**Background**

Pilots who film for hire in houses, workshops and woods need a small first-person-view (FPV) hexacopter that carries its own action camera. They own the craft, fly it daily and pay for its repairs. Crashes are routine. We plan 2,000 a year.

**Goals**

- A hexacopter of the 2-inch propeller class, with a pilot's camera and an action camera.
- Full thrust of at least three times the take-off weight.
- At least 3 minutes of hover on a 450 mAh pack.
- The pilot's camera tilts from level to 45° up and sees 105° across, free of propellers.
- The action camera tilts from 15° to 30° up, draws its power from the craft and shows its picture to a person in front of it.
- A propeller can be changed in the field with one hand tool, with nothing else removed. A motor can be changed on a bench with hex keys and a soldering iron.

**Constraints**

- Take-off mass under 250 g, pack included, to stay in the lightest legal class.
- At most 140 mm long and 160 mm wide over the turning propellers, to pass through narrow openings.
- Rated at 15.2 V and 180 W.
- Takes the pilots' present packs: four lithium cells, 60 x 26 x 18 mm, 57 g, with an XT30 connector (15 A lasting, 30 A peak).
- Works with their 5.8 GHz digital goggles and 2.4 GHz radios.
- Survives a landing on one foot with 30 N.
- Flies in dry air from 0 to 40 °C, with some dust, from hard, flat ground.
- Factory cost of at most 300 US dollars with both cameras, without the pack.

## Design

## What 250 g and 30 A allow

I budget 151 g without the pack. The pieces add up to an estimated 170 g, so the craft flies at about 227 g with the 57 g pack. It weighs 0.227 x 9.81 = 2.2 N, and a rotor hovers at 0.37 N on average.

By estimate, one motor at full throttle lifts 1.9 N at 48,000 rpm and draws 6.5 A. Six would draw 39 A, more than the connector's 30 A peak, so the speed controller measures the pack's current and cuts the duty. At that limit I estimate 1.5 N a rotor, or 9 N in all.

Three load cases follow: 1.9 N on each motor, 30 N on one foot, and about four times gravity on pack and cameras.

## Six 51 mm discs in 140 x 160 mm

A flat regular hexagon with 3 mm between tips has 54 mm sides. It measures 2 x 54 x sin 60° + 51 = 145 mm the short way, which is too long. So neighbouring discs overlap in plan. The four corner motors stand on the plate and the two middle ones hang under it, with 27.5 mm between the rotor planes. The discs overlap by 10 mm at the front and 15 mm at the rear, and cover 123 x 143 mm.

The front motors stand 82 mm apart, for the sake of the pilot's view, and the rear ones 57 mm.

| Choice | Taken | Alternative, and why it loses |
|---|---|---|
| Rotor levels | Four up, two hanging | Flat hexagon: 145 mm long |
| Front pair | 82 mm apart | 57 mm: discs leave a view of only about 80° |
| Plates | Aluminium 7075-T6 | Carbon laminate: about 10 g lighter, but dearer sheet and abrasive to cut |
| Arms | One piece with the plate | Screwed arms: easier repair, but joints and screws at the most bent section |
| Propellers | PA6 | Polycarbonate: flows less readily into 0.75 mm tips |

## A plate sized by its feet

The main plate is 2.5 mm thick with arms 6.5 mm wide. The section modulus is 6.5 x 2.5² / 6 = 6.8 mm³. A rear foot stands about 61 mm beyond the arm's root, so 30 N gives 30 x 61 / 6.8 = 270 MPa, against about 500 MPa for the alloy. Thrust gives only 1.9 x 36 / 6.8 = 10 MPa, so landing sets the thickness.

A curved brace 3.8 mm wide joins each front arm to the middle motor's pad. The middle arms carry no feet, so pockets 1.5 mm deep save weight there, as does a window in the nose.

Nylon legs splay outward and lift the plate's underside 24.4 mm off the ground. That leaves 7.4 mm under the screw heads of the hanging propellers.

## One motor, upright or hanging

Propellers sit directly on outrunner motors. The motor constant is 1.97 mN·m per ampere. Full throttle needs 1.97 x 6.5 = 12.8 mN·m, against a peak of 13.8. But that is an estimate at 15.2 V. At a full pack's 17.4 V the motor would draw about 7.9 A, over its 7 A peak, so the speed controller must cap each motor's current too; that isn't in the model yet. Hover needs 12.8 x 0.37 / 1.9 = 2.5 mN·m, against 7.9 lasting.

The bought stator is 12 x 3 mm. Twelve magnets run 0.15 mm from it, inside a steel ring with a 0.88 mm wall. Two 2 x 4 x 2 mm ball bearings carry the shaft. Its collar takes thrust toward the base, and an E-clip with a washer takes thrust away from it. Five windows in the bell let air reach the windings.

Two M2 screws on a 5 mm circle drive the propeller. The hub fits either way round, so hanging motors use the same mouldings.

Four screws hold each hanging motor from above, through its LED cover. Clamped on the cover alone, they would press on 1.6 mm of nylon, which creeps; a motor could then shake loose and bring the craft down on someone. So each head bears on a stainless steel sleeve, 2.8 mm across and 2.4 mm long, which is pushed into the cover and stands on the plate.

## Two decks and a sliding pack

Three posts hold a top plate 25 mm above the main one. The speed controller lies lowest, near motors and battery, with the flight controller over it on soft grommets. The video unit hangs from the top plate, leaving 5.6 mm between the boards for plugs and wires.

The action camera sits on top, ahead of the rotors' centre. A 60 mm pack therefore hangs with its middle near x = 20 mm, about 10 mm behind that centre. This offsets only part of the camera's weight, so the front rotors work harder than the rear ones. The strap slides in 26 mm slots for trim. A foam pad covers the flush screw heads.

The pilot's camera turns between two soft cheeks on the front posts. The action camera's lug is clamped in a clevis. Its screen faces forward beside the lens.

## Making 2,000 a year

| Pieces | Material | Process, and what it asks |
|---|---|---|
| Main and top plate | Aluminium 7075-T6 | Routed and anodised; rounded inside corners |
| Posts | Aluminium 6061-T6 | Turned from bar of their own diameter |
| Motor base, bell | Aluminium 7075-T6 | Turned, then milled; bearing seats undercut |
| Flux ring | Steel 11SMnPb30 | Turned from tube, plated |
| Shaft | Stainless steel 420 | Turned, hardened, ground |
| Propellers, legs, LED covers | PA6 | Injection moulded; draft |
| Cheeks, lens protector, antenna holder | TPU | Injection moulded; bores 0.3 mm under size to grip |
| Camera mount | PA12 | Powder printed; no tool |
| Action camera's shells | ABS | Injection moulded; 1.3 mm walls |
| Filter ring | Aluminium 6061-T6 | Turned, anodised |
| Battery pad | Foam | Die cut |
| Control and LED boards | FR4 | Multilayer control boards, reflowed |

Stators, magnets, bearings, the video unit, the pilot's camera, receiver, antennas, lens module, screen and camera board are bought.

## Wires meant to survive a crash

Eighteen phase wires run twisted along the arms under tape, to pads on the speed controller's edges. The battery leads are tied to the tail, so a pull on the plug doesn't reach the solder. The action camera's lead is held under the receiver's tie. An eight-wire plug lead joins the two control boards.

## Building and opening it

1. Build and balance the bells, then close the motors.
2. Fit the control stack's screws and the posts to the main plate, then the pad over the screw heads, the strap, the motors, legs and lights.
3. Fit the speed controller and solder all its leads while it lies open. Fit the flight controller.
4. Fit the pilot's camera with its cheeks, then the loaded top deck.
5. Fit the antennas, propellers and action camera.

To change a motor, tilt the action camera fully up, so that a straight key reaches the front screws. Pull out the video antenna, undo the three top screws, unplug the video unit and lift the deck aside. The phase pads lie outside the smaller flight controller. Two motor screws and two leg screws free a corner motor; four cover screws free a middle one.

## Verdict on the brief

| Target | Verdict |
|---|---|
| Under 250 g | Estimated 227 g; to be weighed |
| 140 x 160 mm | Met: 123 x 143 mm |
| Thrust three times weight | Estimated 9 / 2.2 = 4; to be tested |
| 3 min of hover | 0.45 Ah / 5 A estimated = 5.4 min; to be tested |
| 15.2 V, 180 W | Met at the plug: 11.8 A against 15 A. Brisk flight is estimated at 13 A, or 198 W: how long it may last, and the heat in motors and speed controller, must be worked out |
| Pilot's camera, 0 to 45° | Met: 0 to 50° |
| 105° free of propellers | Propellers leave 120° at full tilt, the worst place; the bought camera's own angle to be tested |
| Action camera, 15 to 30° | Met: 10 to 35° |
| Its power and front screen | Met: its board takes 7 to 26 V, a full pack gives 17.4 V; the 1.4 inch screen faces forward |
| Propeller change | Met: two screws, one 1.5 mm key |
| Motor change | To be tested: hex keys, three solder joints and fresh tape, with leads still threaded through the deck |
| Present packs | Met: 41 mm between the lower discs for a 26 mm pack, 4.4 mm beneath it, less up to 3.6 mm for three layers of strap, one over the pack and two under it |
| Goggles and radio | Bands match; pairing to be tested |
| 30 N on one foot | Rear arm at 270 of 500 MPa, still without the notch at its root and the screw holes beside the strap slots, which need their own sum; braced front arms, legs and their screws to be tested |
| Heat and dust | To be tested; the motors are open |
| 300 dollars | Not costed, which must be done before release; aluminium sheet, bought video and camera modules and an untooled camera mount serve it |

These weak spots remain:

- The craft is about 19 g over my own budget, partly through the aluminium plates.
- One bent arm costs the whole main plate. Whether the pilots will pay for that is still to be asked.
- The hanging propellers are too low for grass, and overlapping discs disturb each other's air.
- The strap's centre reaches only x = 10 mm, so it holds the pack ahead of its middle, and the craft stays nose-heavy. Its hold at four times gravity must be shown, or the slots lengthened aft.
- Two of each corner motor's screws clamp through its nylon leg, which may creep and let the motor work loose. The legs need steel sleeves like the LED covers'; they aren't drawn yet.

design.py (build123d, millimetres) builds the pieces and their assembly, and ends with product, the parts list, where each made piece names the folder of its shop programs. Its other words: bodies: what moves as one, the first standing still; joins: how the copies of a body hold; joints: a tree, each at 0 in the pose drawn; stops: copies that meet at the end of a range; cables: drawn only; order: each copy with the way it comes from, and how far; show: about six seconds of the product at work; carries: the load of its use; yearly: how many are made in a year; spec: the ratings, loads, sizes and flows of such a product; drives: what moves each axis; tools: tool points with their payload; balances: it walks, flies, swims or balances. Part 1 of 3:

FILE: design.py
"""The nose points to -x, the stack stands on the z axis."""
import functools
import math

from build123d import *


# Screws
M2, M2_CLEAR, M2_CORE, M2_PITCH = 2, 2.2, 1.6, 0.4
M3, M3_CLEAR = 3, 3.2
CAP_HEADS = {M2: (3.8, 2, 1.5), M3: (5.5, 3, 2.5)}  # ISO 4762: head diameter, height, key
NUTS = {M2: (4, 1.6, 2.2), M3: (5.5, 2.4, 4)}  # across flats, height (ISO 4032), height with a nylon insert (ISO 10511)
FLAT_HEAD, FLAT_KEY = 4.5, 1.3  # ISO 10642 M2: head diameter and key, 90 degrees
HEAD_ROOM = 4.1  # counterbore for an M2 head
DRAFT = 1
GRIP = 0.3  # what is pushed into TPU is this much larger than its hole
PLAY = 0.2  # between a moulding and what lies in it

# Main plate
PLATE_Z, PLATE_T = 24.4, 2.5
DECK = PLATE_Z + PLATE_T
ARMS = {"front": (49, 123.5), "middle": (48, 74), "rear": (53.2, 32.5)}  # length, angle from +x
ARM_W, BRACE_W, BRACE_R, BRACE_FROM = 6.5, 3.8, 75, 39  # the brace leaves the front arm at this radius
PAD_R, PAD_LOBE_R, TAB_END, TAB_W = 5, 3, 11.6, 5
MOTOR_PCD, CLIP_RELIEF = 9, 4.6
PEG_X, PEG_HOLE = 7.8, 1.7
NOSE_X, NOSE_HALF, BODY_HALF = -22.3, 9.5, 11.5
TAIL_X, TAIL_W = 37.5, 8
NOSE_WINDOW = (-15.8, 7, 12)  # x, length, width
ARM_POCKET = (15, 40, 3.8, 1.5)  # under the middle arms, which have no feet: from and to which radius, width, depth
EAR_R, NOTCH_R, ROOT_R = 2.8, 1.2, 2.5
STACK_PITCH = 16
STRAP_X, STRAP_W, STRAP_T = -3, 12, 1.2
STRAP_SLOT_X, STRAP_SLOT_Y, STRAP_SLOT_W = (-9, 15), 3.6, 2.2  # the strap slides aft in them, to trim the craft

# Posts and top plate
POST_D, POST_L, POST_THREAD, POST_DRILL = 3.5, 25, 5.5, 7
FRONT_POST, TAIL_POST = (-21.5, 9.5), (28, 0)
POSTS = [(FRONT_POST[0], -FRONT_POST[1]), FRONT_POST, TAIL_POST]
TOP_Z, TOP_T = DECK + POST_L, 1.5
ROOF = TOP_Z + TOP_T
TOP_HALF, TOP_EAR_R, TOP_SHOULDER_X, TOP_TAIL_HALF = 8.6, 2.6, 11.5, 2
VIDEO_PITCH = 20
MOUNT_SCREWS = [(-9, 0), (7.5, 0)]
WINDOW_X, WINDOW_W = (11, 21.5), 6  # over the video unit's antenna socket; its rear end keys the antenna holder

# Legs, about the motor's axis with x outward
LEG_FLOOR, LEG_WALL, LEG_RIM, LEG_HEEL = 1.4, 1, 0.5, 0.4
LEG_ROOT_Z = PLATE_Z - LEG_FLOOR
LEG_ROOT = (8.3, 10.3, 12.8, 7.9, 4.4)  # inner face, widest line, outer face, width, width of the flats
LEG_FOOT = (24.8, 25.5, 26.6, 4.5, 2.6)
LEG_EDGE_R = (1.6, 0.8)  # at the root and at the foot
LEG_BOSS_D, LEG_BOSS_H, LEG_PIP_D, LEG_PIP_H, PEG_D = 3.4, 1.5, 1.4, 1, 1.4

# 1203 motor, from its mounting face
BASE_T, BASE_LOBE_R, BASE_HUB_R = 2.2, 1.9, 3.6
TUBE_D, TUBE_TOP, TUBE_BORE, SHOULDER_D = 5.2, 7.5, 3.3, 6.2
STATOR_D, STATOR_H, STATOR_Z, TEETH = 12, 3, 3.5, 9
YOKE_D, TOOTH_W, SHOE_T, SLOT_GAP, COIL_T = 6.8, 1.1, 0.5, 0.9, 0.7
POLES, AIR_GAP, MAGNET_T, MAGNET_ARC = 12, 0.15, 0.7, 25  # the magnets leave the flux ring a wall of 0.88, which carries their flux unsaturated
GLUE = 0.04
BELL_D, RING_H, SEAT_Z, SEAT_D = 15.5, 3.6, 10, 7.6
RING_BORE = STATOR_D + 2 * (AIR_GAP + MAGNET_T) + GLUE
RING_TOP = STATOR_Z + RING_H
SPIGOT_Z, SPIGOT_BORE, CEILING_Z, CEILING_D = STATOR_Z + STATOR_H, 12.4, 7.9, 11.4
COMB_H, COMB_PLAY = 0.8, 0.5  # teeth on the spigot space the magnets; play in degrees
CROWN_R, CROWN_LAND = 5.6, 0.6
VENTS, VENT_R, VENT_W, VENT_ARC = 5, 5.3, 2.3, 30
SCALLOP_R, SCALLOP_D, SCALLOP_Z = 7.6, 2, 8.1
BEARING_BORE, BEARING_D, BEARING_W, RACE_D = 2, 4, 2, 2.8  # 672ZZ
SHIM_T, CLIP_GROOVE_D, CLIP_T, CLIP_D = 0.3, 1.5, 0.4, 4  # DIN 6799 1.5
GROOVE_W = 0.5  # the narrowest grooving blade
UNDERCUT = 0.05  # one blade wide, at the base's two shoulders and the shaft's collar: it clears the bearings' corners, so that they lie flat
SHAFT_COLLAR_T, END_FLOAT = 0.3, 0.15  # the bell is pressed home on the collar, so the shaft alone sets the float
UPPER_BEARING_Z = CEILING_Z - SHAFT_COLLAR_T - BEARING_W
CLIP_Z = -SHIM_T - END_FLOAT - CLIP_T
SHAFT_D, SHAFT_TAIL, STUD_D, STUD_L = 2, -1.6, 1.5, 4
BELL_BORE, SHAFT_HEAD_D = 2, 2.02  # press fit
BEARING_SEAT = 3.99
PROP_PCD, PROP_SCREW_L = 5, 7
GATE_POCKET_D, GATE_POCKET_H = 2, 0.7  # two in the seat: they take the propeller's gate mark, whichever way round it is fitted
MOTOR_SCREW_L, COVER_SCREW_L = 4.5, 7  # they end inside the base, clear of the winding

# Propellers
PROP_D, BLADES, HUB_D, HUB_H, HUB_BORE, HUB_HOLE = 51, 5, 8.6, 5, 1.55, 2.1
BLADE = [(3.5, 4.6, 1.9), (5, 5.6, 1.35), (7.5, 7, 1), (12, 8.4, 0.9), (17, 7.6, 0.8), (21.5, 5.8, 0.75), (PROP_D / 2 - 0.1, 3.4, 0.75)]  # radius, chord, thickness
PITCH, ROOT_ANGLE, CAMBER = 46, 46, 0.04  # 1.8 inch, to suit the motors, and no steeper than this angle at the hub
AEROFOIL = [(0.04, 0.6), (0.15, 0.92), (0.35, 1), (0.65, 0.93), (0.88, 0.78)]  # shares of the chord and of the thickness; kept full toward the trailing edge, so that it fills
BLADE_Z, CONING, BLADE_CENTRE, TRAILING_T = 2.7, 2.5, 0.48, 0.25  # the sections' centroids lie on one straight line, which rises at this angle
HUB_DRAFT = 0.6
ROTORS = {  # arm, side (+1 right), hand seen from above (+1 anticlockwise), angle as parked
    "front right": ("front", 1, -1, 311), "front left": ("front", -1, 1, 64), "middle left": ("middle", -1, -1, 55),
    "rear left": ("rear", -1, 1, 164), "rear right": ("rear", 1, -1, 54), "middle right": ("middle", 1, 1, 44)}

# Lights
LED_BOARD_T, LED_BOARD_LOBE_R, LED_BOARD_R, LED_PAD_X, LED_PAD_PITCH = 0.8, 2.1, 4.1, -3, 0.85
COVER_EDGE_H, COVER_H, COVER_SEAT, COVER_ROOM_D, COVER_ROOM_H, COVER_NOTCH = 4.9, 6.3, 2.4, 4.6, 4.2, (2.6, 2)
COVER_SLEEVE_D, LED_BOARD_HOLE = 2.8, 3  # the cover screws seat on sleeves that stand on the plate, not on the nylon

# Nose
NOSE_PIVOT, NOSE_TILT, NOSE_RANGE = (-27.8, 40.4), 17, (0, 50)
NOSE_STOP_FLANK, NOSE_STOP_L = 3.6, 2
CHEEK_INNER, CHEEK_OUTER, SLEEVE_D, SLEEVE_BORE = 7, 10.5, 6, POST_D - GRIP
CHEEK_NOSE_X, CHEEK_KNEE_X, CHEEK_BROW_Z, CHEEK_CHIN_Z = -35.5, -26.5, 47, 33
CHEEK_WINDOW = [(-33, 3), (-29, 3), (-29, 7.3), (-33, 5.2)]  # x, and height over or under the pivot
CHEEK_WAIST, PIVOT_RECESS = (2.2, 7, 10), (4.6, 0.5)  # how far behind the post's axis, and heights there and outside; diameter and depth
NOSE_CAMERA, NOSE_BACK, NOSE_FRONT, LENS_D, LENS_END = 14, -5.5, 2.5, 9, 8  # 14 mm nano camera
HOOD_D, HOOD_NECK_D, HOOD_FROM, HOOD_TO = 13.6, 12.2, 3.4, 9.3

# Control stack
BOARD_T, GROMMET_D, GROMMET_HOLE, GROMMET_FLANGES = 1, 4.4, 3, (1, 2.5)  # the long flanges meet between the two boards
GROMMET_H = BOARD_T + sum(GROMMET_FLANGES)
STACK_Z, STACK_SQUEEZE = DECK + NUTS[M2][1], 0.4
ESC_Z = STACK_Z + GROMMET_FLANGES[0]
FC_Z = ESC_Z + BOARD_T + 2 * GROMMET_FLANGES[1]
ESC_L, ESC_W, ESC_TAB_X, ESC_TAB_W, FC_SIZE, BOARD_R = 27, 31, 25.5, 22, 24, 1  # tab
PHASE_PITCH, PHASE_Y = 2.8, 14.2
BATTERY_PAD = (22.3, 8.6)  # plus on the left, minus on the right
CAMERA_PADS = [(16.4, 2.2), (16.4, 4.3)]  # plus, minus
CAPACITOR_AT, CAPACITOR_D, CAPACITOR_H = (21.2, -1.6), 6.3, 7.7
ESC_SOCKET_X, FC_SOCKET_X, HARNESS_WAYS = -12.9, -11.4, 8
LIGHT_SOCKET_Y, LIGHT_WAYS, VIDEO_SOCKET_AT, VIDEO_WAYS = 11.3, 3, (1.2, 13.5), 4
SOCKET_L, SOCKET_H, PLUG_OUT = 4.25, 2.9, 1.2  # JST SH, 1 mm pitch
USB_W, USB_H, USB_L, USB_Y = 7.5, 2.5, 5, -12.5  # micro USB B
FC_PAD_EDGE, FC_PAD_PITCH = 10.8, 1.4

# Video unit and radio
VIDEO_SIZE, VIDEO_CORNER_PITCH, SPACER_FLATS, SPACER_H, VIDEO_GAP = 29, 25.5, 3.8, 4, 3.8
UFL_X, COAX_X = 12.6, -13.5  # sockets of the antenna's and the nose camera's leads
VIDEO_UPPER_Z = TOP_Z - SPACER_H - BOARD_T
VIDEO_LOWER_Z = VIDEO_UPPER_Z - VIDEO_GAP - BOARD_T
USB_C, USB_C_X = (8.9, 3.2, 7.3), -2.2  # USB-C mouth and depth
RECEIVER, RECEIVER_AT = (10, 3, 11), (23.9, 3.25, 33.5)
HOLDER_FRONT_X, HOLDER_HALF, HOLDER_H, HOLDER_FLOOR, HOLDER_TAIL_R = 18.5, 4.8, 3.8, 1.5, 3.7
HOLDER_KEY_H = 1.4
BUSH_D, BUSH_L, BUSH_FLANGE_D, BUSH_FLANGE_T = 3, 1.3, 5, 0.4  # the tail screw seats on it, not on the TPU
T_AT, T_TUBE_D, T_SLEEVE_D, T_SLEEVE_L, T_HALF, T_ROD_D, T_DROOP = (21.2, 60.9), 8.4, 4.6, 8, 25, 1.3, 9
T_SLIT = 1.2  # the antenna's lead slides along it
DOME_AT, DOME_RISE, DOME_D, DOME_H, STEM_D, STEM_L = (33.8, 63.4), 30, 15, 7.6, 2.6, 17.2
TIE_Z, TIE_W, TIE_T = 39.8, 2.5, 0.6
XT30, XT30_AT, XT30_DIP = (10.2, 5.2, 13.7), (47, 21.5), 35  # Amass XT30U, pins 5 apart; it hangs on its leads, and is lifted over a pack

# Battery strap, pad and wire wraps
LOOP_HALF, LOOP_TOP, LOOP_BOTTOM = 16.4, 21.6, 3
FOAM_T, FOAM_R = 2, 1  # the strapped pack squeezes the pad by a third
FOAM_HALF = [(-12.2, 9.2), (-7, 11.2), (18.2, 11.2), (18.2, 3.7), (32, 3.7)]  # one side of its outline
PACK_X = 20
POWER_D, LEAD_TIE_X = 2.2, 35.5  # the battery leads over their insulation, and where they are tied to the tail
PHASE_D, SIGNAL_D, TWIST = 0.8, 0.6, 14  # wires over their insulation, and the length of one twist
WRAP_L, WRAP_T, WRAP_ROOF, WRAP_AT = 6, 0.25, (4.6, 2.1), {"front": 27.5, "middle": 24, "rear": 27}
LEAD_SLEEVE = (2.3, 1.9, 7, 7)  # heat-shrink on an upright motor's wires: outside, bore, length, distance from its axis

# Action camera: x to the right and y up as seen from the front, z out of its face
CAM_PIVOT, CAM_TILT, CAM_RANGE = (-0.7, 61.1), 16, (10, 35)  # pivot and range
CASE_W, CASE_H, CASE_R, CASE_EDGE_R, CASE_WALL = 64.5, 48, 5, 1.6, 1.3
SEAM_Z, BACK_Z, HUMP_Z = -9.3, -13.5, -20.3
HUMP_X, HUMP_Y, HUMP_BROW_Y = (7, 30), (-9.5, 19), 15.2
HUMP_FLOOR_R, HUMP_ROOT_R = CASE_WALL / 2, 0.5  # its inside corners
LUG_Y, LUG_Z, LUG_R, LUG_T, LUG_HEEL, LUG_DRAFT = -20, -20.5, 3.4, 4, (2, 5.5), 0.6
LUG_RIBS, GUSSET = (LUG_Y + 0.5, LUG_Y + LUG_R), (9, 2.4)  # ribs inside, and over them gussets at the lug's root: reach and height
SCREEN_AT, SCREEN, SCREEN_R = (-14.5, 4), (30.2, 30.6), 4
LENS_AT, BARREL_D = (17.8, 8.6), 15
PEDESTAL_D, COLLAR_TAB, COLLAR_TAB_ANGLES = 23.8, (14.6, 5, 0.8), (30, 150, 270)
TAB_FLARE = 12
COLLAR_D, COLLAR_H = 21.4, 3.2
O_RING, O_RING_Z, O_GROOVE_D, O_GROOVE_W = (21, 1), 2.05, 23, 1.3  # squeezed by a fifth, it holds the filter on the collar
FILTER_D, FILTER_TOP, FILTER_BORE, GLASS_D, GLASS_T, FILTER_LEDGE = 24.6, 5.3, 21.7, 22.8, 1, 21
FILTER_SEAM = (3.2, 0.5, 0.2)  # height, width, depth
GRILLE_AT, GRILLE_W, GRILLE = (LENS_AT[0], 3.6), 1.4, [(14.3, 6, 48), (17.9, 13, 36), (21, 16, 29)]  # radius, from and to in degrees off the vertical
MIC_AT, MIC_PITCH, MIC_D = (LENS_AT[0], -14.3), 1.7, 1
LENS_VENT_R, LENS_VENT_W, LENS_VENTS = 12.9, 1.3, [(62, 56), (202, 36), (302, 36)]  # from, sweep
CHIN_VENT, SIDE_VENT = ((-15.4, -13.3), 24, 2), ((2.2, -3.5), 9.5, 1.2)  # centre, length, width
CASE_SCREWS, CASE_SCREW = [(-27, -19), (27, -19), (3.6, 19)], (1.6, 6, 2.8, 1.1)  # thread, length, head
CAM_BOARD_Z, CASE_BOSS_D, CASE_PILOT, CASE_WELL_D, CASE_SEAT_Z = -7.2, 3.6, 1.3, 3.2, -8.4
CASE_RIBS, RIB_T = [(-15, 1), (15, 1), (-15, -1), (15, -1)], 1.1  # x, top or bottom wall
POWER_AT, POWER_SOCKET = (7, -13.5), (4.6, 3.2)
CARD_Y, CARD_SLOT, CARD_READER, NAIL_NOTCH = 8, (11.4, 1.1), (15, 14, 1.8), (7, 1.6)  # microSD, 15 x 11 x 1, push-push, flush with the wall
CAM_USB_Y = -7
BUTTONS, BUTTON_D, BUTTON_H, BUTTON_TRAVEL, BUTTON_HOLE = [(-19.5, -12), (-9.5, -12)], 3.5, 7, 0.25, 4.2  # power and mode, record
SWITCH_W, SWITCH_H = 6, 3.5  # tactile switch 6 x 6 x 7
BACK_VENTS = ((-15, 5), 4, 5, 22, 1.8)  # centre, pitch, count, length, width
MOUNT_X, MOUNT_HALF, MOUNT_FOOT, MOUNT_SEAT, MOUNT_CORNER = (-12, 10.5), 5, 3.2, 2.2, 2.2
PRONG_R, PRONG_SHOULDER, PRONG_HALF = 4, 4.6, 4.5  # prongs thin enough for the screw to close

BOTTOM = (Align.CENTER, Align.CENTER, Align.MIN)
TOP = (Align.CENTER, Align.CENTER, Align.MAX)


def polar(radius, angle, about=(0, 0)):
    return about[0] + radius * math.cos(math.radians(angle)), about[1] + radius * math.sin(math.radians(angle))


def square(pitch):
    return [(x * pitch / 2, y * pitch / 2) for x in (-1, 1) for y in (-1, 1)]


MOTOR_HOLES = [polar(MOTOR_PCD / 2, angle) for angle in (45, -45, 135, -135)]  # the outer pair first
PROP_HOLES = [(PROP_PCD / 2, 0), (-PROP_PCD / 2, 0)]
GATE_POCKETS = [(0, PROP_PCD / 2), (0, -PROP_PCD / 2)]
ARM_PLACES = [Rot(0, 0, side * angle) * Pos(length, 0, 0) for length, angle in ARMS.values() for side in (1, -1)]


def corners(sketch):
    """The vertices at which the outline in a sketch builder has a kink."""
    found = []
    for vertex in sketch.vertices():
        spot = Vector(vertex)
        ways = [edge.tangent_at(end) for edge in sketch.edges() for end in (0, 1) if (edge.position_at(end) - spot).length < 1e-4]
        if len(ways) == 2 and abs(ways[0].dot(ways[1])) < 0.999:
            found.append(vertex)
    return found


def turned(points):
    """A half section through (radius, z) points, to be revolved about z."""
    with BuildSketch(Plane.XZ) as section:
        Polygon(*points, align=None)
    return section.sketch


def clover(hub_r, lobe_r, notch_r=NOTCH_R):
    """A disc with a lobe round each of the motor's four screws."""
    with BuildSketch() as outline:
        Circle(hub_r)
        with Locations(*MOTOR_HOLES):
            Circle(lobe_r)
        fillet(corners(outline), notch_r)
    return outline.sketch


# ---------------------------------------------------------------- frame

@functools.cache
def pad_outline(play=0.0):
    """The end of an arm: the motor's pad and the tab for a leg or guard."""
    with BuildSketch() as pad:
        Circle(PAD_R + play)
        with Locations(*MOTOR_HOLES):
            Circle(PAD_LOBE_R + play)
        with Locations((TAB_END / 2, 0)):
            RectangleRounded(TAB_END + 2 * play, TAB_W + 2 * play, 1.6 + play)
        fillet(corners(pad), NOTCH_R - play)
    return pad.sketch


@functools.cache
def main_outline():
    with BuildSketch() as outline:
        with BuildSketch(mode=Mode.PRIVATE) as half:
            Rectangle(-NOSE_X, NOSE_HALF, align=(Align.MAX, Align.MIN))
            Polygon((0, 0), *[(BODY_HALF / math.tan(math.radians(ARMS[arm][1])), BODY_HALF) for arm in ("rear", "front")], align=None)
            with Locations(FRONT_POST):
                Circle(EAR_R)
            for length, angle in ARMS.values():
                with Locations(polar(length / 2, angle)):
                    Rectangle(length, ARM_W, rotation=angle)
            with BuildLine(mode=Mode.PRIVATE):
                brace = RadiusArc(polar(BRACE_FROM, ARMS["front"][1]), polar(*ARMS["middle"]), -BRACE_R)
            SlotArc(brace, BRACE_W)
        add(half.sketch)
        mirror(about=Plane.XZ)
        Rectangle(TAIL_X, TAIL_W, align=(Align.MIN, Align.CENTER))
        with Locations(*ARM_PLACES):
            add(pad_outline())
        fillet([v for v in corners(outline) if v.X > FRONT_POST[0] + 2 * EAR_R and abs(v.Y) < BODY_HALF - 1], ROOT_R)
        fillet(corners(outline), NOTCH_R)
    return outline.sketch


def main_holes():
    """Diameter and centres of the main plate's round holes."""
    at = lambda spots: [tuple((place * Pos(*spot)).position)[:2] for place in ARM_PLACES for spot in spots]
    return {M2_CLEAR: at(MOTOR_HOLES) + POSTS + square(STACK_PITCH), PEG_HOLE: at([(PEG_X, 0)]), CLIP_RELIEF: at([(0, 0)])}


UNDER_PACK = [*square(STACK_PITCH), TAIL_POST]  # screws whose heads lie flush


def strap_slots():
    with BuildSketch() as slots:
        for side in (1, -1):
            SlotCenterPoint((sum(STRAP_SLOT_X) / 2, side * STRAP_SLOT_Y), (STRAP_SLOT_X[1], side * STRAP_SLOT_Y), STRAP_SLOT_W)
    return slots.sketch


def arm_pockets():
    (start, end, width, _), angle = ARM_POCKET, ARMS["middle"][1]
    with BuildSketch() as pockets:
        for side in (1, -1):
            with Locations(polar((start + end) / 2, side * angle)):
                SlotOverall(end - start, width, rotation=side * angle)
    return pockets.sketch


def make_main_plate():
    with BuildPart() as plate:
        with BuildSketch():
            add(main_outline())
            add(strap_slots(), mode=Mode.SUBTRACT)
            with Locations((NOSE_WINDOW[0], 0)):
                RectangleRounded(*NOSE_WINDOW[1:], ROOT_R, mode=Mode.SUBTRACT)
        extrude(amount=PLATE_T)
        extrude(arm_pockets(), ARM_POCKET[3], dir=(0, 0, 1), mode=Mode.SUBTRACT)
        for d, spots in main_holes().items():
            with Locations(*spots):
                Hole(d / 2)
        with Locations(*[Location((x, y, 0), (180, 0, 0)) for x, y in UNDER_PACK]):
            CounterSinkHole(M2_CLEAR / 2, FLAT_HEAD / 2, counter_sink_angle=90)
    return plate.part


def window(play=0.0):
    with BuildSketch() as outline:
        with Locations((sum(WINDOW_X) / 2, 0)):
            RectangleRounded(WINDOW_X[1] - WINDOW_X[0] - play, WINDOW_W - play, NOTCH_R)
    return outline.sketch


def make_top_plate():
    with BuildPart() as plate:
        with BuildSketch() as outline:
            Polygon((NOSE_X, -TOP_HALF), (TOP_SHOULDER_X, -TOP_HALF), (TAIL_POST[0], -TOP_TAIL_HALF), (TAIL_POST[0], TOP_TAIL_HALF), (TOP_SHOULDER_X, TOP_HALF), (NOSE_X, TOP_HALF), align=None)
            with Locations(((FRONT_POST[0] - VIDEO_PITCH / 2) / 2, 0)):
                Rectangle(-FRONT_POST[0] - VIDEO_PITCH / 2, 2 * FRONT_POST[1] + 2)
            with Locations(*POSTS, *square(VIDEO_PITCH)):
                Circle(TOP_EAR_R)
            fillet(corners(outline), NOTCH_R)
            add(window(), mode=Mode.SUBTRACT)
        extrude(amount=TOP_T)
        with Locations(*POSTS, *square(VIDEO_PITCH), *MOUNT_SCREWS):
            Hole(M2_CLEAR / 2)
    return plate.part


def make_post():
    r, edge, point = POST_D / 2, 0.15, 0.3 * M2_CORE
    end = [(0, POST_DRILL + point), (M2_CORE / 2, POST_DRILL), (M2_CORE / 2, POST_THREAD), (M2 / 2, POST_THREAD), (M2 / 2, 0), (r - edge, 0), (r, edge)]
    with BuildPart() as post:
        revolve(turned(end + [(x, POST_L - z) for x, z in reversed(end)]), Axis.Z)
    return post.part


def strut_points(inner, widest, outer, width, flats):
    return [(inner, -flats / 2), (widest, -width / 2), (outer, -flats / 2), (outer, flats / 2), (widest, width / 2), (inner, flats / 2)]


def make_leg():
    _, widest, _, width, _ = LEG_ROOT
    with BuildPart() as leg:
        for z, sizes, edge_r in zip((LEG_ROOT_Z, 0), (LEG_ROOT, LEG_FOOT), LEG_EDGE_R):
            with BuildSketch(Plane.XY.offset(z)) as section:
                Polygon(*strut_points(*sizes), align=None)
                fillet([v for v in section.vertices() if abs(v.X - sizes[1]) > 0.1], edge_r)
        loft()
        for rise in (0, LEG_FLOOR + PLATE_T + LEG_RIM):
            with BuildSketch(Plane.XY.offset(LEG_ROOT_Z + rise)) as cup:
                Polygon((LEG_HEEL, -width / 2), *strut_points(*LEG_ROOT)[1:5], (LEG_HEEL, width / 2), align=None)
                fillet(cup.vertices().group_by(Axis.X)[-1], LEG_EDGE_R[0])
                with Locations(*MOTOR_HOLES[:2]):
                    Circle(PAD_LOBE_R + PLAY + LEG_WALL)
                fillet([v for v in corners(cup) if MOTOR_PCD / 2 < v.X < widest - 0.1], NOTCH_R)
                split(bisect_by=Plane.YZ.offset(LEG_HEEL))
                offset(amount=-rise * math.tan(math.radians(DRAFT)))
        loft(ruled=True)
        with BuildSketch(Plane.XY.offset(PLATE_Z)):
            add(pad_outline(PLAY))
        extrude(amount=2 * PLATE_T, mode=Mode.SUBTRACT)
        with Locations((PEG_X, 0, PLATE_Z)):
            Cone(PEG_D / 2, PEG_D / 2 - 0.1, PLATE_T + LEG_RIM, align=BOTTOM)
        with Locations((PEG_X, 0, LEG_ROOT_Z)):
            Cone(LEG_BOSS_D / 2 - 0.1, LEG_BOSS_D / 2, LEG_BOSS_H, align=TOP)
            Cone(LEG_PIP_D / 2 - 0.05, LEG_PIP_D / 2 + 0.05, LEG_BOSS_H + LEG_PIP_H, align=TOP)
        with Locations(*MOTOR_HOLES[:2]):
            Hole(M2_CLEAR / 2)
    return leg.part


def foam_outline():
    return [(x, -y) for x, y in FOAM_HALF] + FOAM_HALF[::-1]


def make_battery_pad():
    with BuildPart() as pad:
        with BuildSketch() as outline:
            Polygon(*foam_outline(), align=None)
            fillet(outline.vertices(), FOAM_R)
            add(strap_slots(), mode=Mode.SUBTRACT)
        extrude(amount=FOAM_T)
    return pad.part


def make_strap():
    """Hook-and-loop strap: over the plate between its slots, then an open loop whose end laps over the outside."""
    over, waist = DECK + STRAP_T / 2, (LOOP_TOP + LOOP_BOTTOM) / 2 + 2
    with BuildPart() as strap:
        with BuildSketch(Plane.YZ):
            for grow, mode in ((STRAP_T / 2, Mode.ADD), (-STRAP_T / 2, Mode.SUBTRACT)):
                with BuildSketch(mode=Mode.PRIVATE) as loop:
                    with Locations((0, waist)):
                        Ellipse(LOOP_HALF + grow, waist - LOOP_BOTTOM + grow)
                        split(bisect_by=Plane.XZ.offset(-waist))
                        with BuildSketch(mode=Mode.PRIVATE) as shoulders:
                            SlotOverall(2 * (LOOP_HALF + grow), 2 * (LOOP_TOP - waist + grow))
                        add(shoulders.sketch)
                    with Locations((0, waist)):
                        Rectangle(2 * (STRAP_SLOT_Y + grow), over - waist + grow, align=(Align.CENTER, Align.MIN))
                add(loop.sketch, mode=mode)
            with BuildSketch(mode=Mode.PRIVATE) as lap:
                with Locations((0, waist)):
                    Ellipse(LOOP_HALF + 1.5 * STRAP_T, waist - LOOP_BOTTOM + 1.5 * STRAP_T)
                    Ellipse(LOOP_HALF, waist - LOOP_BOTTOM, mode=Mode.SUBTRACT)
                split(bisect_by=Plane.XZ.offset(1 - waist))
            add(lap.sketch)
        extrude(amount=STRAP_W / 2, both=True)
        with Locations(Location((0, LOOP_HALF - 2.2, LOOP_TOP - 2.2), (-45, 0, 0))):
            Box(STRAP_W + 3, 5, 2.2)  # buckle
    return strap.part


def make_wrap():
    """Cloth tape round an arm and the wires on it."""
    with BuildPart() as wrap:
        with BuildSketch(Plane.YZ):
            with BuildSketch(mode=Mode.PRIVATE) as room:
                Polygon((-ARM_W / 2, 0), (ARM_W / 2, 0), (ARM_W / 2, PLATE_T), (WRAP_ROOF[0] / 2, PLATE_T + WRAP_ROOF[1]), (-WRAP_ROOF[0] / 2, PLATE_T + WRAP_ROOF[1]), (-ARM_W / 2, PLATE_T), align=None)
            add(room.sketch)
            offset(amount=WRAP_T)
            add(room.sketch, mode=Mode.SUBTRACT)
        extrude(amount=WRAP_L / 2, both=True)
    return wrap.part


# ---------------------------------------------------------------- motor and propeller

def ring(outside, bore, height, edge=0):
    with BuildPart() as body:
        Cylinder(outside / 2, height, align=BOTTOM)
        if edge:
            chamfer(body.edges().filter_by(GeomType.CIRCLE), edge)
        Hole(bore / 2)
    return body.part


def make_motor_base():
    seat, relief, lead = BEARING_SEAT / 2, BEARING_SEAT / 2 + UNDERCUT, 0.1
    with BuildPart() as base:
        extrude(clover(BASE_HUB_R, BASE_LOBE_R), BASE_T)
        Cylinder(SHOULDER_D / 2, STATOR_Z, align=BOTTOM)
        Cylinder(TUBE_D / 2, TUBE_TOP, align=BOTTOM)
        chamfer(base.edges().group_by(Axis.Z)[-1], 1.5 * lead)
        revolve(turned([(0, 0), (seat + lead, 0), (seat, lead), (seat, BEARING_W - GROOVE_W), (relief, BEARING_W - GROOVE_W), (relief, BEARING_W), (TUBE_BORE / 2, BEARING_W),
                        (TUBE_BORE / 2, UPPER_BEARING_Z), (relief, UPPER_BEARING_Z), (relief, UPPER_BEARING_Z + GROOVE_W), (seat, UPPER_BEARING_Z + GROOVE_W),
                        (seat, TUBE_TOP - lead), (seat + lead, TUBE_TOP), (0, TUBE_TOP)]), Axis.Z, mode=Mode.SUBTRACT)
        with Locations(*MOTOR_HOLES):
            Hole(M2 / 2)
    return base.part


def make_stator_core():
    with BuildPart() as core:
        with BuildSketch():
            Circle(STATOR_D / 2)
            Circle(STATOR_D / 2 - SHOE_T, mode=Mode.SUBTRACT)
            with PolarLocations(STATOR_D / 2, TEETH, 180 / TEETH):
                Rectangle(4 * SHOE_T, SLOT_GAP, mode=Mode.SUBTRACT)
            with PolarLocations(STATOR_D / 4, TEETH):
                Rectangle(STATOR_D / 2 - SHOE_T, TOOTH_W)
            Circle(YOKE_D / 2)
            Circle((TUBE_D + GLUE) / 2, mode=Mode.SUBTRACT)
        extrude(amount=STATOR_H)
    return core.part


def make_winding():
    """Nine coils, one round each tooth, and the turns that cross over from one to the next."""
    start, end = YOKE_D / 2 + 0.05, STATOR_D / 2 - SHOE_T - 0.2
    with BuildPart() as coil:
        with BuildSketch(Plane.YZ.offset(start)):
            with Locations((0, STATOR_H / 2)):
                RectangleRounded(TOOTH_W + 1.8 * COIL_T, STATOR_H + 2 * COIL_T, COIL_T)
                Rectangle(TOOTH_W, STATOR_H, mode=Mode.SUBTRACT)
        extrude(amount=end - start)
    with BuildPart() as winding:
        with PolarLocations(0, TEETH):
            add(coil.part)
        with BuildSketch(Plane.XY.offset(-COIL_T / 1.5)):
            Circle(start + 0.5)
            Circle(start - 0.1, mode=Mode.SUBTRACT)
        extrude(amount=COIL_T / 2)
    return winding.part


def make_magnet():
    inner = STATOR_D / 2 + AIR_GAP
    with BuildPart() as magnet:
        revolve(turned([(inner, 0), (inner + MAGNET_T, 0), (inner + MAGNET_T, STATOR_H), (inner, STATOR_H)]), Axis.Z, MAGNET_ARC)
    return magnet.part


def make_flux_ring():
    return ring(BELL_D, RING_BORE, RING_H, 0.1)


def vent_slots():
    with BuildSketch() as vents:
        for k in range(VENTS):
            with BuildLine(mode=Mode.PRIVATE):
                arc = CenterArc((0, 0), VENT_R, k * 360 / VENTS - VENT_ARC / 2, VENT_ARC)
            SlotArc(arc, VENT_W)
    return vents.sketch


def make_bell():
    spigot = (RING_BORE - GLUE) / 2
    with BuildPart() as bell:
        with BuildSketch(Plane.XZ):
            with BuildLine():
                Polyline((SEAT_D / 2, SEAT_Z), (BELL_BORE / 2, SEAT_Z), (BELL_BORE / 2, CEILING_Z), (CEILING_D / 2, CEILING_Z), (SPIGOT_BORE / 2, RING_TOP),
                         (SPIGOT_BORE / 2, SPIGOT_Z - COMB_H), (spigot, SPIGOT_Z - COMB_H), (spigot, RING_TOP), (BELL_D / 2, RING_TOP), (BELL_D / 2, RING_TOP + CROWN_LAND))
                RadiusArc((BELL_D / 2, RING_TOP + CROWN_LAND), (SEAT_D / 2, SEAT_Z), -CROWN_R)
            make_face()
        revolve(axis=Axis.Z)
        with BuildSketch(Plane.XY.offset(SPIGOT_Z)):
            with PolarLocations(0, POLES):
                Polygon(*[polar(radius, angle) for radius, angle in ((STATOR_D / 2, -COMB_PLAY / 2), (BELL_D / 2, -COMB_PLAY / 2), (BELL_D / 2, MAGNET_ARC + COMB_PLAY / 2), (STATOR_D / 2, MAGNET_ARC + COMB_PLAY / 2))], align=None)
        extrude(amount=-COMB_H, mode=Mode.SUBTRACT)
        with BuildSketch(Plane.XY.offset(RING_TOP)):
            add(vent_slots())
        extrude(amount=SEAT_Z, mode=Mode.SUBTRACT)
        with BuildSketch(Plane.XY.offset(SCALLOP_Z)):
            with PolarLocations(SCALLOP_R, VENTS, 180 / VENTS):
                SlotCenterToCenter(1, SCALLOP_D)
        extrude(amount=SEAT_Z, mode=Mode.SUBTRACT)
        with Locations(*PROP_HOLES):
            Hole(M2 / 2)
        with Locations(*[(x, y, SEAT_Z) for x, y in GATE_POCKETS]):
            Hole(GATE_POCKET_D / 2, GATE_POCKET_H)
    return bell.part


def make_shaft():
    r, head, groove, stud, edge, tip = SHAFT_D / 2, SHAFT_HEAD_D / 2, CLIP_GROOVE_D / 2, STUD_D / 2, 0.15, SEAT_Z + STUD_L
    neck, collar = r - UNDERCUT, CEILING_Z - SHAFT_COLLAR_T
    with BuildPart() as shaft:
        revolve(turned([(0, SHAFT_TAIL), (r - edge, SHAFT_TAIL), (r, SHAFT_TAIL + edge), (r, CLIP_Z), (groove, CLIP_Z), (groove, CLIP_Z + GROOVE_W), (r, CLIP_Z + GROOVE_W),
                        (r, collar - GROOVE_W), (neck, collar - GROOVE_W), (neck, collar), (RACE_D / 2, collar), (RACE_D / 2, CEILING_Z), (head, CEILING_Z), (head, SEAT_Z - 2 * edge),
                        (stud, SEAT_Z - edge / 3), (stud, tip - edge), (stud - edge, tip), (0, tip)]), Axis.Z)
    return shaft.part


def make_clip():
    with BuildPart() as clip:
        with BuildSketch():
            Circle(CLIP_D / 2)
            Circle(CLIP_GROOVE_D / 2, mode=Mode.SUBTRACT)
            Polygon((0, 0.6), (0, -0.6), (CLIP_D / 2, -0.9), (CLIP_D / 2, 0.9), align=None, mode=Mode.SUBTRACT)
        extrude(amount=CLIP_T)
    return clip.part


def blade_point(row, hand, share, rise=0.0):
    """(y, z) of a point in a blade's section: so far along the chord from the leading edge, and so high over the middle line."""
    radius, chord, _ = row
    angle = min(math.degrees(math.atan(PITCH / (2 * math.pi * radius))), ROOT_ANGLE)
    ahead, up = (BLADE_CENTRE - share) * chord, (4 * share * (1 - share) - 0.75) * CAMBER * chord + rise
    y, z = polar(up, angle + 90, polar(ahead, angle, (0, BLADE_Z + radius * math.tan(math.radians(CONING)))))
    return hand * y, z


@functools.cache
def blade(hand):
    with BuildPart() as body:
        for row in BLADE:
            halves = [(share, thick * row[2] / 2) for share, thick in AEROFOIL] + [(1, TRAILING_T / 2)]
            with BuildSketch(Plane.YZ.offset(row[0])):
                with BuildLine():
                    back, face = ([blade_point(row, hand, share, way * half) for share, half in halves] for way in (1, -1))
                    Spline(*back[::-1], blade_point(row, hand, 0), *face)
                    Line(back[-1], face[-1])
                make_face()
        loft()
    return body.part


def propeller(hand):
    with BuildPart() as prop:
        with BuildSketch():
            Circle(HUB_D / 2)
        extrude(amount=HUB_H, taper=HUB_DRAFT)
        with PolarLocations(0, BLADES):
            add(blade(hand))
        Hole(HUB_BORE / 2)
        with Locations(*PROP_HOLES):
            Hole(HUB_HOLE / 2)
    return prop.part


def make_propeller_cw():
    return propeller(-1)


def make_propeller_ccw():
    return propeller(1)


# ---------------------------------------------------------------- lights

def make_led_board():
    with BuildPart() as board:
        extrude(clover(LED_BOARD_R, LED_BOARD_LOBE_R), LED_BOARD_T)
        with Locations(*MOTOR_HOLES):
            Hole(LED_BOARD_HOLE / 2)
    return board.part


def cover_room():
    """What the LED cover leaves free underneath: the board, the LED and the way of its wires."""
    with BuildPart() as room:
        extrude(clover(LED_BOARD_R + PLAY, LED_BOARD_LOBE_R + PLAY, NOTCH_R - PLAY), LED_BOARD_T)
        Cone(COVER_ROOM_D / 2 + 0.6, COVER_ROOM_D / 2 - 1, COVER_ROOM_H, align=BOTTOM)
        Box(MOTOR_PCD, *COVER_NOTCH, align=(Align.MAX, Align.CENTER, Align.MIN))
    return room.part


def make_led_cover():
    reach = MOTOR_PCD / 2 + PAD_LOBE_R
    with BuildPart() as cover:
        extrude(clover(PAD_R, PAD_LOBE_R), COVER_H, taper=DRAFT)
        with BuildSketch(Plane.XZ):
            with BuildLine():
                Polyline((0, COVER_H), (0, 0), (reach + 0.1, 0), (reach + 0.1, COVER_EDGE_H - 0.6))
                TangentArc((0, COVER_H), (reach + 0.1, COVER_EDGE_H - 0.6), tangent=(1, 0))
            make_face()
        revolve(axis=Axis.Z, mode=Mode.INTERSECT)
        add(cover_room(), mode=Mode.SUBTRACT)
        with Locations(*[(x, y, COVER_H) for x, y in MOTOR_HOLES]):
            CounterBoreHole(COVER_SLEEVE_D / 2, HEAD_ROOM / 2, COVER_H - COVER_SEAT)
    return cover.part


# ---------------------------------------------------------------- nose

def make_cheek_right():
    """Built about its post: x along the craft, y across from the post's axis, z up from the main plate."""
    px, py = FRONT_POST
    at = lambda x, z: (x - px, z - DECK)
    inner, outer, back = CHEEK_INNER - py, CHEEK_OUTER - py, px + SLEEVE_D / 2
    with BuildPart() as cheek:
        with BuildSketch(Plane.XZ.offset(-inner)) as side:
            Polygon(at(px, DECK), at(px, TOP_Z), at(CHEEK_KNEE_X, TOP_Z), at(CHEEK_NOSE_X, CHEEK_BROW_Z), at(CHEEK_NOSE_X, CHEEK_CHIN_Z), at(CHEEK_KNEE_X, DECK), align=None)
            fillet([v for v in side.vertices() if v.X < -1], 2.5)
        extrude(amount=outer - inner, dir=(0, 1, 0))
        chamfer([e for e in cheek.faces().sort_by(Axis.Y)[-1].edges() if e.center().X < -1], 0.7)
        with BuildSketch():
            with BuildLine():
                Polyline((CHEEK_KNEE_X - px + 1, outer - 0.7), (CHEEK_KNEE_X - px + 1, inner), (back - px - 1, inner))
                shoulder = polar(SLEEVE_D / 2, 125)
                Line((back - px - 1, inner), polar(SLEEVE_D / 2, -25))
                ThreePointArc(polar(SLEEVE_D / 2, -25), polar(SLEEVE_D / 2, 45), shoulder)
                Line(shoulder, (CHEEK_KNEE_X - px + 1, outer - 0.7))
            make_face()
        extrude(amount=POST_L)
        Hole(SLEEVE_BORE / 2)
        with BuildSketch(Plane.XZ):
            waist_x, low, high = CHEEK_WAIST
            Polygon((waist_x, (POST_L - low) / 2), (SLEEVE_D / 2, (POST_L - high) / 2), (SLEEVE_D / 2, (POST_L + high) / 2), (waist_x, (POST_L + low) / 2), align=None)
        extrude(amount=SLEEVE_D, both=True, mode=Mode.SUBTRACT)
        with BuildSketch(Plane.XZ.offset(PIVOT_RECESS[1] - outer)):
            with Locations(at(*NOSE_PIVOT)):
                Circle(PIVOT_RECESS[0] / 2)
        extrude(amount=-SLEEVE_D, mode=Mode.SUBTRACT)
        with BuildSketch(Plane.XZ.offset(-inner)):  # the camera's back lies on a flank of this wedge at each end of its range
            low, high = NOSE_RANGE
            apex = at(*polar(-NOSE_BACK / math.cos(math.radians((high - low) / 2)), -(low + high) / 2, NOSE_PIVOT))
            lower, upper = polar(NOSE_STOP_FLANK, -90 - low, apex), polar(NOSE_STOP_FLANK, 90 - high, apex)
            Polygon(apex, lower, (upper[0], lower[1]), upper, align=None)
        extrude(amount=NOSE_STOP_L)
        with BuildSketch(Plane.XZ) as windows:
            for way in (1, -1):
                Polygon(*[at(x, NOSE_PIVOT[1] + way * h) for x, h in CHEEK_WINDOW[::way]], align=None)
            fillet(windows.vertices(), 0.5)
            with Locations(at(*NOSE_PIVOT)):
                Circle(M2_CLEAR / 2)
        extrude(amount=SLEEVE_D, both=True, mode=Mode.SUBTRACT)
    return cheek.part


def make_cheek_left():
    with BuildPart() as cheek:
        add(mirror(make_cheek_right(), Plane.XZ, mode=Mode.PRIVATE))
    return cheek.part


def make_nose_camera():
    """About its pivot, looking along z."""
    with BuildPart() as camera:
        with BuildSketch(Plane.XY.offset(NOSE_BACK)):
            RectangleRounded(NOSE_CAMERA, NOSE_CAMERA, 1.2)
        extrude(amount=NOSE_FRONT - NOSE_BACK)
        chamfer(camera.faces().filter_by(Axis.Z).edges(), 0.4)
        revolve(turned([(0, NOSE_FRONT), (LENS_D / 2, NOSE_FRONT), (LENS_D / 2, LENS_END - 0.3), (LENS_D / 2 - 0.3, LENS_END), (LENS_D / 2 - 1, LENS_END), (LENS_D / 2 - 1.2, LENS_END - 0.6), (0, LENS_END - 0.6)]), Axis.Z)
        with Locations(Plane.YZ.offset(NOSE_CAMERA / 2), Plane.ZY.offset(NOSE_CAMERA / 2)):
            Hole(M2 / 2, 3.5)
    return camera.part


def dome_lens(d, rise):
    with BuildPart() as lens:
        with BuildSketch(Plane.XZ):
            with BuildLine():
                Polyline((0, rise), (0, 0), (d / 2, 0), (d / 2, 0.2))
                TangentArc((0, rise), (d / 2, 0.2), tangent=(1, 0))
            make_face()
        revolve(axis=Axis.Z)
    return lens.part


def make_lens_protector():
    bore, length, lip = (LENS_D - GRIP) / 2, HOOD_TO - HOOD_FROM, LENS_END - HOOD_FROM
    with BuildPart() as hood:
        revolve(turned([(bore + 0.3, 0), (HOOD_NECK_D / 2 - 0.06, 0), (HOOD_NECK_D / 2, length - 2.2), (HOOD_D / 2, length - 1.2), (HOOD_D / 2, length), (HOOD_D / 2 - 0.9, length),
                        (bore - 0.35, lip + 0.3), (bore - 0.35, lip), (bore, lip), (bore, 0.3)]), Axis.Z)
    return hood.part


# ---------------------------------------------------------------- control stack

def make_esc_board():
    with BuildPart() as board:
        with BuildSketch() as outline:
            Rectangle(ESC_L, ESC_W)
            Rectangle(ESC_TAB_X, ESC_TAB_W, align=(Align.MIN, Align.CENTER))
            fillet(outline.vertices(), BOARD_R)
        extrude(amount=BOARD_T)
        with Locations(*square(STACK_PITCH)):
            Hole(GROMMET_HOLE / 2)
    return board.part


def make_fc_board():
    with BuildPart() as board:
        with BuildSketch():
            RectangleRounded(FC_SIZE, FC_SIZE, BOARD_R)
        extrude(amount=BOARD_T)
        with Locations(*square(STACK_PITCH)):
            Hole(GROMMET_HOLE / 2)
    return board.part


def make_grommet():
    r, neck, low, top = GROMMET_D / 2, GROMMET_HOLE / 2, GROMMET_FLANGES[0], GROMMET_FLANGES[0] + BOARD_T
    with BuildPart() as grommet:
        revolve(turned([(M2 / 2 + 0.05, 0), (r - 0.3, 0), (r, 0.3), (r, low), (neck, low), (neck, top), (r, top), (r, GROMMET_H - 0.3), (r - 0.3, GROMMET_H), (M2 / 2 + 0.05, GROMMET_H)]), Axis.Z)
    return grommet.part


def sh_socket(ways):
    """JST SH, side entry: its mouth at x = 0."""
    with BuildPart() as socket:
        Box(SOCKET_L, ways + 2, SOCKET_H, align=(Align.MIN, Align.CENTER, Align.MIN))
        with Locations((0, 0, SOCKET_H / 2)):
            Box(SOCKET_L - 1.2, ways + 1, SOCKET_H - 1, align=(Align.MIN, Align.CENTER, Align.CENTER), mode=Mode.SUBTRACT)
    return socket.part


def sh_plug(ways):
    with BuildPart() as plug:
        with Locations((0, 0, SOCKET_H / 2)):
            Box(SOCKET_L - 1.2, ways + 1.04, SOCKET_H - 0.96, align=(Align.MIN, Align.CENTER, Align.CENTER))
            Box(PLUG_OUT, ways + 2, SOCKET_H - 0.4, align=(Align.MAX, Align.CENTER, Align.CENTER))
    return plug.part


def usb_shell(outline, depth, tongue):
    """A socket whose mouth lies in y = 0 and faces -y."""
    with BuildPart() as shell:
        with BuildSketch(Plane.XZ):
            add(outline)
        extrude(amount=-depth)
        with BuildSketch(Plane.XZ):
            add(outline)
            offset(amount=-0.3)
            with Locations(outline.center()):
                Rectangle(tongue, 0.6, mode=Mode.SUBTRACT)
        extrude(amount=1 - depth, mode=Mode.SUBTRACT)
    return shell.part


def make_micro_usb():
    with BuildSketch() as mouth:
        Polygon((1 - USB_W / 2, 0), (USB_W / 2 - 1, 0), (USB_W / 2, 1), (USB_W / 2, USB_H), (-USB_W / 2, USB_H), (-USB_W / 2, 1), align=None)
        fillet(mouth.vertices(), 0.5)
    return usb_shell(mouth.sketch, USB_L, 5)


def make_capacitor():
    with BuildPart() as can:
        Cylinder(CAPACITOR_D / 2, CAPACITOR_H, align=BOTTOM)
        fillet(can.edges().filter_by(GeomType.CIRCLE), 0.5)
        with Locations((0, 0, 1.6)):
            Torus(CAPACITOR_D / 2 + 0.2, 0.5, mode=Mode.SUBTRACT)
    return can.part


def make_xt30():
    """Male XT30: the solder cups at z = 0, the shroud round its two pins toward +z."""
    width, thick, length = XT30
    with BuildPart() as plug:
        with BuildSketch() as body:
            Rectangle(width, thick)
            chamfer(body.vertices().group_by(Axis.X)[0], 1.4)
            fillet(body.vertices().group_by(Axis.X)[-1], 0.6)
        extrude(amount=length)
        with BuildSketch(Plane.XY.offset(length)):
            add(body.sketch_local)
            offset(amount=-0.55)
            with Locations((2.5, 0), (-2.5, 0)):
                Circle(1, mode=Mode.SUBTRACT)
        extrude(amount=-length / 2, mode=Mode.SUBTRACT)
    return plug.part


# ---------------------------------------------------------------- video unit and radio

def video_board():
    with BuildPart() as board:
        with BuildSketch():
            RectangleRounded(VIDEO_SIZE, VIDEO_SIZE, 1.8)
        extrude(amount=BOARD_T)
        with Locations(*square(VIDEO_PITCH)):
            Hole(M2_CLEAR / 2)
        with Locations(*square(VIDEO_CORNER_PITCH)):
            Hole(M2 / 2 - 0.1)
    return board.part

def make_video_upper():
    with BuildPart() as board:
        add(video_board())
        with Locations((0, 1, BOARD_T)):
            Box(11, 11, 1.1, align=BOTTOM)  # processor
        with Locations((COAX_X + 1.2, 0, BOARD_T)):
            Box(2.4, 11, 1.4, align=BOTTOM)  # socket of the camera's cable
        with Locations((-3, 12, BOARD_T), (3, 12, BOARD_T), (5, -12.5, BOARD_T)):
            Box(3.2, 3, 1.8, align=BOTTOM)  # coils
        with Locations((UFL_X, 0, BOARD_T)):
            Cylinder(1, 1.8, align=BOTTOM)  # U.FL antenna socket
        with Locations((-5.5, -VIDEO_SIZE / 2 + 1.2, 0)):
            Box(3.5, 2, 1, align=TOP)  # link button
    return board.part


def hex_spacer(height, bore):
    with BuildPart() as spacer:
        with BuildSketch():
            RegularPolygon(SPACER_FLATS / 2, 6, major_radius=False)
        extrude(amount=height)
        Hole(bore / 2)
    return spacer.part


def make_video_lower():
    with BuildPart() as board:
        add(video_board())
        with Locations(*[(x, y, BOARD_T) for x, y in square(VIDEO_PITCH)]):
            add(hex_spacer(VIDEO_GAP, M2))  # tapped pillars
    return board.part


def make_video_shield():
    """A frame on the board, and the lid that laps over it."""
    with BuildPart() as can:
        for z, height, lap in ((0, 1.2, 0), (1.2, 1.2, 0.3)):
            with BuildSketch(Plane.XY.offset(z)):
                RectangleRounded(14.7 + lap, VIDEO_SIZE - 1.3 + lap, 0.6)
                RectangleRounded(VIDEO_SIZE - 2.3 + lap, 14.7 + lap, 0.6)
            extrude(amount=height)
        chamfer(can.faces().sort_by(Axis.Z)[-1].edges(), 0.2)
    return can.part


def make_usb_c():
    with BuildSketch() as mouth:
        with Locations((0, USB_C[1] / 2)):
            RectangleRounded(*USB_C[:2], 1.3)
    return usb_shell(mouth.sketch, USB_C[2], 6.7)


def make_receiver():
    with BuildPart() as receiver:
        Box(*RECEIVER, align=BOTTOM)
        fillet(receiver.edges().filter_by(Axis.Z), 1)
    return receiver.part


def dome_plane(x0=0, z0=0):
    """The video antenna's frame: z along its stem, the origin in the middle of its cap."""
    ahead, up = polar(1, DOME_RISE)
    return Plane((DOME_AT[0] - x0, 0, DOME_AT[1] - z0), x_dir=(0, 1, 0), z_dir=(ahead, 0, up))


def holder_well():
    """The room for the tail screw and its bush."""
    with BuildPart() as well:
        r, top = BUSH_FLANGE_D / 2 + PLAY / 2, 5 * HOLDER_H
        revolve(turned([(0, 0), (BUSH_D / 2, 0), (BUSH_D / 2, HOLDER_FLOOR), (r, HOLDER_FLOOR), (r + 0.2, top), (0, top)]), Axis.Z)
    return well.part


def holder_blank():
    """The antenna holder as moulded: built about the tail post, z up from the top plate."""
    x0 = TAIL_POST[0]
    front, tube = HOLDER_FRONT_X - x0, (T_AT[0] - x0, T_AT[1] - ROOF)
    with BuildPart() as holder:
        with BuildSketch(Plane.XZ):
            Polygon((front, 0), (HOLDER_TAIL_R, 0), (HOLDER_TAIL_R, HOLDER_H), (0.6, HOLDER_H), polar(T_TUBE_D / 2 - 0.2, 35, tube), (front, tube[1]), align=None)
        extrude(amount=HOLDER_HALF, both=True)
        with BuildSketch():
            with BuildLine():
                flank = polar(HOLDER_TAIL_R, 80)
                Polyline(flank, (tube[0], HOLDER_HALF), (front, HOLDER_HALF), (front, -HOLDER_HALF), (tube[0], -HOLDER_HALF), (flank[0], -flank[1]))
                ThreePointArc((flank[0], -flank[1]), (HOLDER_TAIL_R, 0), flank)
            make_face()
        extrude(amount=2 * tube[1], mode=Mode.INTERSECT)
        with BuildSketch():  # the key that drops into the top plate's window
            with Locations((-x0, 0)):
                add(window(PLAY / 2))
            split(bisect_by=Plane.YZ.offset(front))
        extrude(amount=-HOLDER_KEY_H)
        with Locations(Location((tube[0], 0, tube[1]), (90, 0, 0))):
            Cylinder(T_TUBE_D / 2, 2 * HOLDER_HALF)
            Cylinder(T_SLEEVE_D / 2 - 0.6, 2 * HOLDER_HALF, mode=Mode.SUBTRACT)
            with Locations((0, 0, -T_SLEEVE_L / 2)):  # a shoulder on the right stops the antenna
                Cylinder((T_SLEEVE_D - GRIP) / 2, 2 * HOLDER_HALF, align=BOTTOM, mode=Mode.SUBTRACT)
            Box(T_TUBE_D, T_SLIT, 4 * HOLDER_HALF, align=(Align.MAX, Align.CENTER, Align.CENTER), mode=Mode.SUBTRACT)
        add(holder_well(), mode=Mode.SUBTRACT)
    return holder.part


def make_antenna_holder():
    with BuildPart() as holder:
        add(holder_blank())
        with Locations(dome_plane(TAIL_POST[0], ROOF)):  # 7.5 mm of the stem are gripped
            Cylinder((STEM_D - GRIP) / 2, 2 * STEM_L, align=TOP, mode=Mode.SUBTRACT)
    return holder.part


def make_bush():
    top = BUSH_L + BUSH_FLANGE_T
    with BuildPart() as bush:
        revolve(turned([(M2_CLEAR / 2, 0), (BUSH_D / 2, 0), (BUSH_D / 2, BUSH_L), (BUSH_FLANGE_D / 2, BUSH_L), (BUSH_FLANGE_D / 2, top), (M2_CLEAR / 2, top)]), Axis.Z)
    return bush.part


def make_video_antenna():
    r, h = DOME_D / 2, DOME_H / 2
    with BuildPart() as antenna:
        with BuildSketch(Plane.XZ) as section:
            Polygon((0, -STEM_L), (STEM_D / 2, -STEM_L), (STEM_D / 2, -h - 3.2), (2.6, -h - 3.2), (3.2, -h - 0.8), (r - 0.9, -h + 0.4), (r - 0.5, -h + 2.4), (r, -h + 2.4), (r, h - 0.6), (0, h), align=None)
            fillet([v for v in section.vertices() if v.X > r - 0.1 and v.Y > 0], 2.4)
            fillet([v for v in section.vertices() if v.X > r - 1 and v.Y < 1 - h], 1)
        revolve(axis=Axis.Z)
    return antenna.part


def make_radio_antenna():
    """T dipole along y."""
    with BuildPart() as antenna:
        Cylinder(T_SLEEVE_D / 2, T_SLEEVE_L, rotation=(90, 0, 0))
        for side in (1, -1):
            with Locations(Location((0, 0, 0), (-side * (90 + T_DROOP), 0, 0))):
                Cylinder(T_ROD_D / 2, T_HALF, align=BOTTOM)
    return antenna.part


def make_tie():
    """Cable tie round the tail post, the receiver and, on its front face, the action camera's lead."""
    x, y, r = RECEIVER_AT[0] - TAIL_POST[0], RECEIVER_AT[1], POST_D / 2
    (x0, x1), (y0, y1) = (x - RECEIVER[0] / 2 - PHASE_D, x + RECEIVER[0] / 2), (y - RECEIVER[1] / 2, y + RECEIVER[1] / 2)
    with BuildPart() as tie:
        with BuildSketch():
            with BuildSketch(mode=Mode.PRIVATE) as bundle:
                with BuildLine():
                    Polyline(polar(r, 10), (x1, y1), (x0, y1), (x0, y0), polar(r, 250))
                    ThreePointArc(polar(r, 250), polar(r, 300), polar(r, 10))
                make_face()
            add(bundle.sketch)
            offset(amount=TIE_T)
            with Locations(polar(r + 1.3, 250)):
                RectangleRounded(2.6, 3.4, 0.5, rotation=250)  # ratchet head
            add(bundle.sketch, mode=Mode.SUBTRACT)
        extrude(amount=TIE_W)
    return tie.part


def make_lead_tie():
    """Cable tie round the main plate's tail and the two battery leads on it."""
    with BuildPart() as tie:
        with BuildSketch(Plane.YZ):
            with BuildSketch(mode=Mode.PRIVATE) as bundle:
                Rectangle(TAIL_W, PLATE_T + POWER_D, align=(Align.CENTER, Align.MIN))
                fillet(bundle.vertices().group_by(Axis.Y)[-1], POWER_D / 2)
            add(bundle.sketch)
            offset(amount=TIE_T)
            with Locations((TAIL_W / 2 + 1.3, PLATE_T / 2 + 0.6)):
                RectangleRounded(2.6, 3.4, 0.5)  # ratchet head
            add(bundle.sketch, mode=Mode.SUBTRACT)
        extrude(amount=TIE_W / 2, both=True)
    return tie.part


# ---------------------------------------------------------------- action camera

def make_camera_mount():
    """Clevis on the top plate, z up from it."""
    pivot = (CAM_PIVOT[0], CAM_PIVOT[1] - ROOF)
    with BuildPart() as mount:
        with BuildSketch() as foot:
            with Locations((sum(MOUNT_X) / 2, 0)):
                Rectangle(MOUNT_X[1] - MOUNT_X[0], 2 * MOUNT_HALF)
            chamfer(foot.vertices(), MOUNT_CORNER)
        extrude(amount=PRONG_SHOULDER)
        with BuildSketch(Plane.XZ):
            with Locations(pivot):
                Circle(PRONG_R)
            front, rear = pivot[0] - PRONG_R - 1, MOUNT_X[1] - MOUNT_CORNER
            Polygon((front, PRONG_SHOULDER), (rear, PRONG_SHOULDER), polar(PRONG_R, 50, pivot), polar(PRONG_R, 170, pivot), align=None)
        extrude(amount=PRONG_HALF, both=True)
        with Locations((front, 0, MOUNT_FOOT)):
            Box(MOUNT_X[1] - MOUNT_X[0], LUG_T, 4 * PRONG_R, align=(Align.MIN, Align.CENTER, Align.MIN), mode=Mode.SUBTRACT)
        with Locations(Location((pivot[0], 0, pivot[1]), (90, 0, 0))):
            Hole(M3_CLEAR / 2)
        with Locations(*[(x, y, pivot[1]) for x, y in MOUNT_SCREWS]):
            CounterBoreHole(M2_CLEAR / 2, HEAD_ROOM / 2, pivot[1] - MOUNT_SEAT)
    return mount.part


def case_half(to_z, wall=0.0):
    """One half of the case as a drafted solid from the seam to the face at to_z; with wall, the room inside it."""
    way = math.copysign(1, to_z - SEAM_Z)
    with BuildPart() as half:
        with BuildSketch(Plane.XY.offset(SEAM_Z)):
            RectangleRounded(CASE_W - 2 * wall, CASE_H - 2 * wall, CASE_R - wall)
        extrude(amount=abs(to_z - SEAM_Z) - wall, dir=(0, 0, way), taper=DRAFT)
        fillet(half.faces().sort_by(Axis.Z)[-1 if way > 0 else 0].edges(), max(CASE_EDGE_R - wall, 0.4))
    return half.part


def front_openings():
    with BuildSketch() as openings:
        with Locations(SCREEN_AT):
            RectangleRounded(*SCREEN, SCREEN_R)
        with Locations(LENS_AT):
            Circle(BARREL_D / 2 + PLAY)
        arcs = [(GRILLE_AT, radius, -90 + side * start, side * (end - start), GRILLE_W) for radius, start, end in GRILLE for side in (1, -1)]
        for centre, radius, start, sweep, width in arcs + [(LENS_AT, LENS_VENT_R, *vent, LENS_VENT_W) for vent in LENS_VENTS]:
            with BuildLine(mode=Mode.PRIVATE):
                arc = CenterArc(centre, radius, start, sweep)
            SlotArc(arc, width)
        with Locations(MIC_AT):
            Circle(MIC_D / 2)
            with PolarLocations(MIC_PITCH, 4):
                Circle(MIC_D / 2)
        for (centre, length, width), turn in ((CHIN_VENT, 0), (SIDE_VENT, 90)):
            with Locations(centre):
                SlotOverall(length, width, rotation=turn)
    return openings.sketch
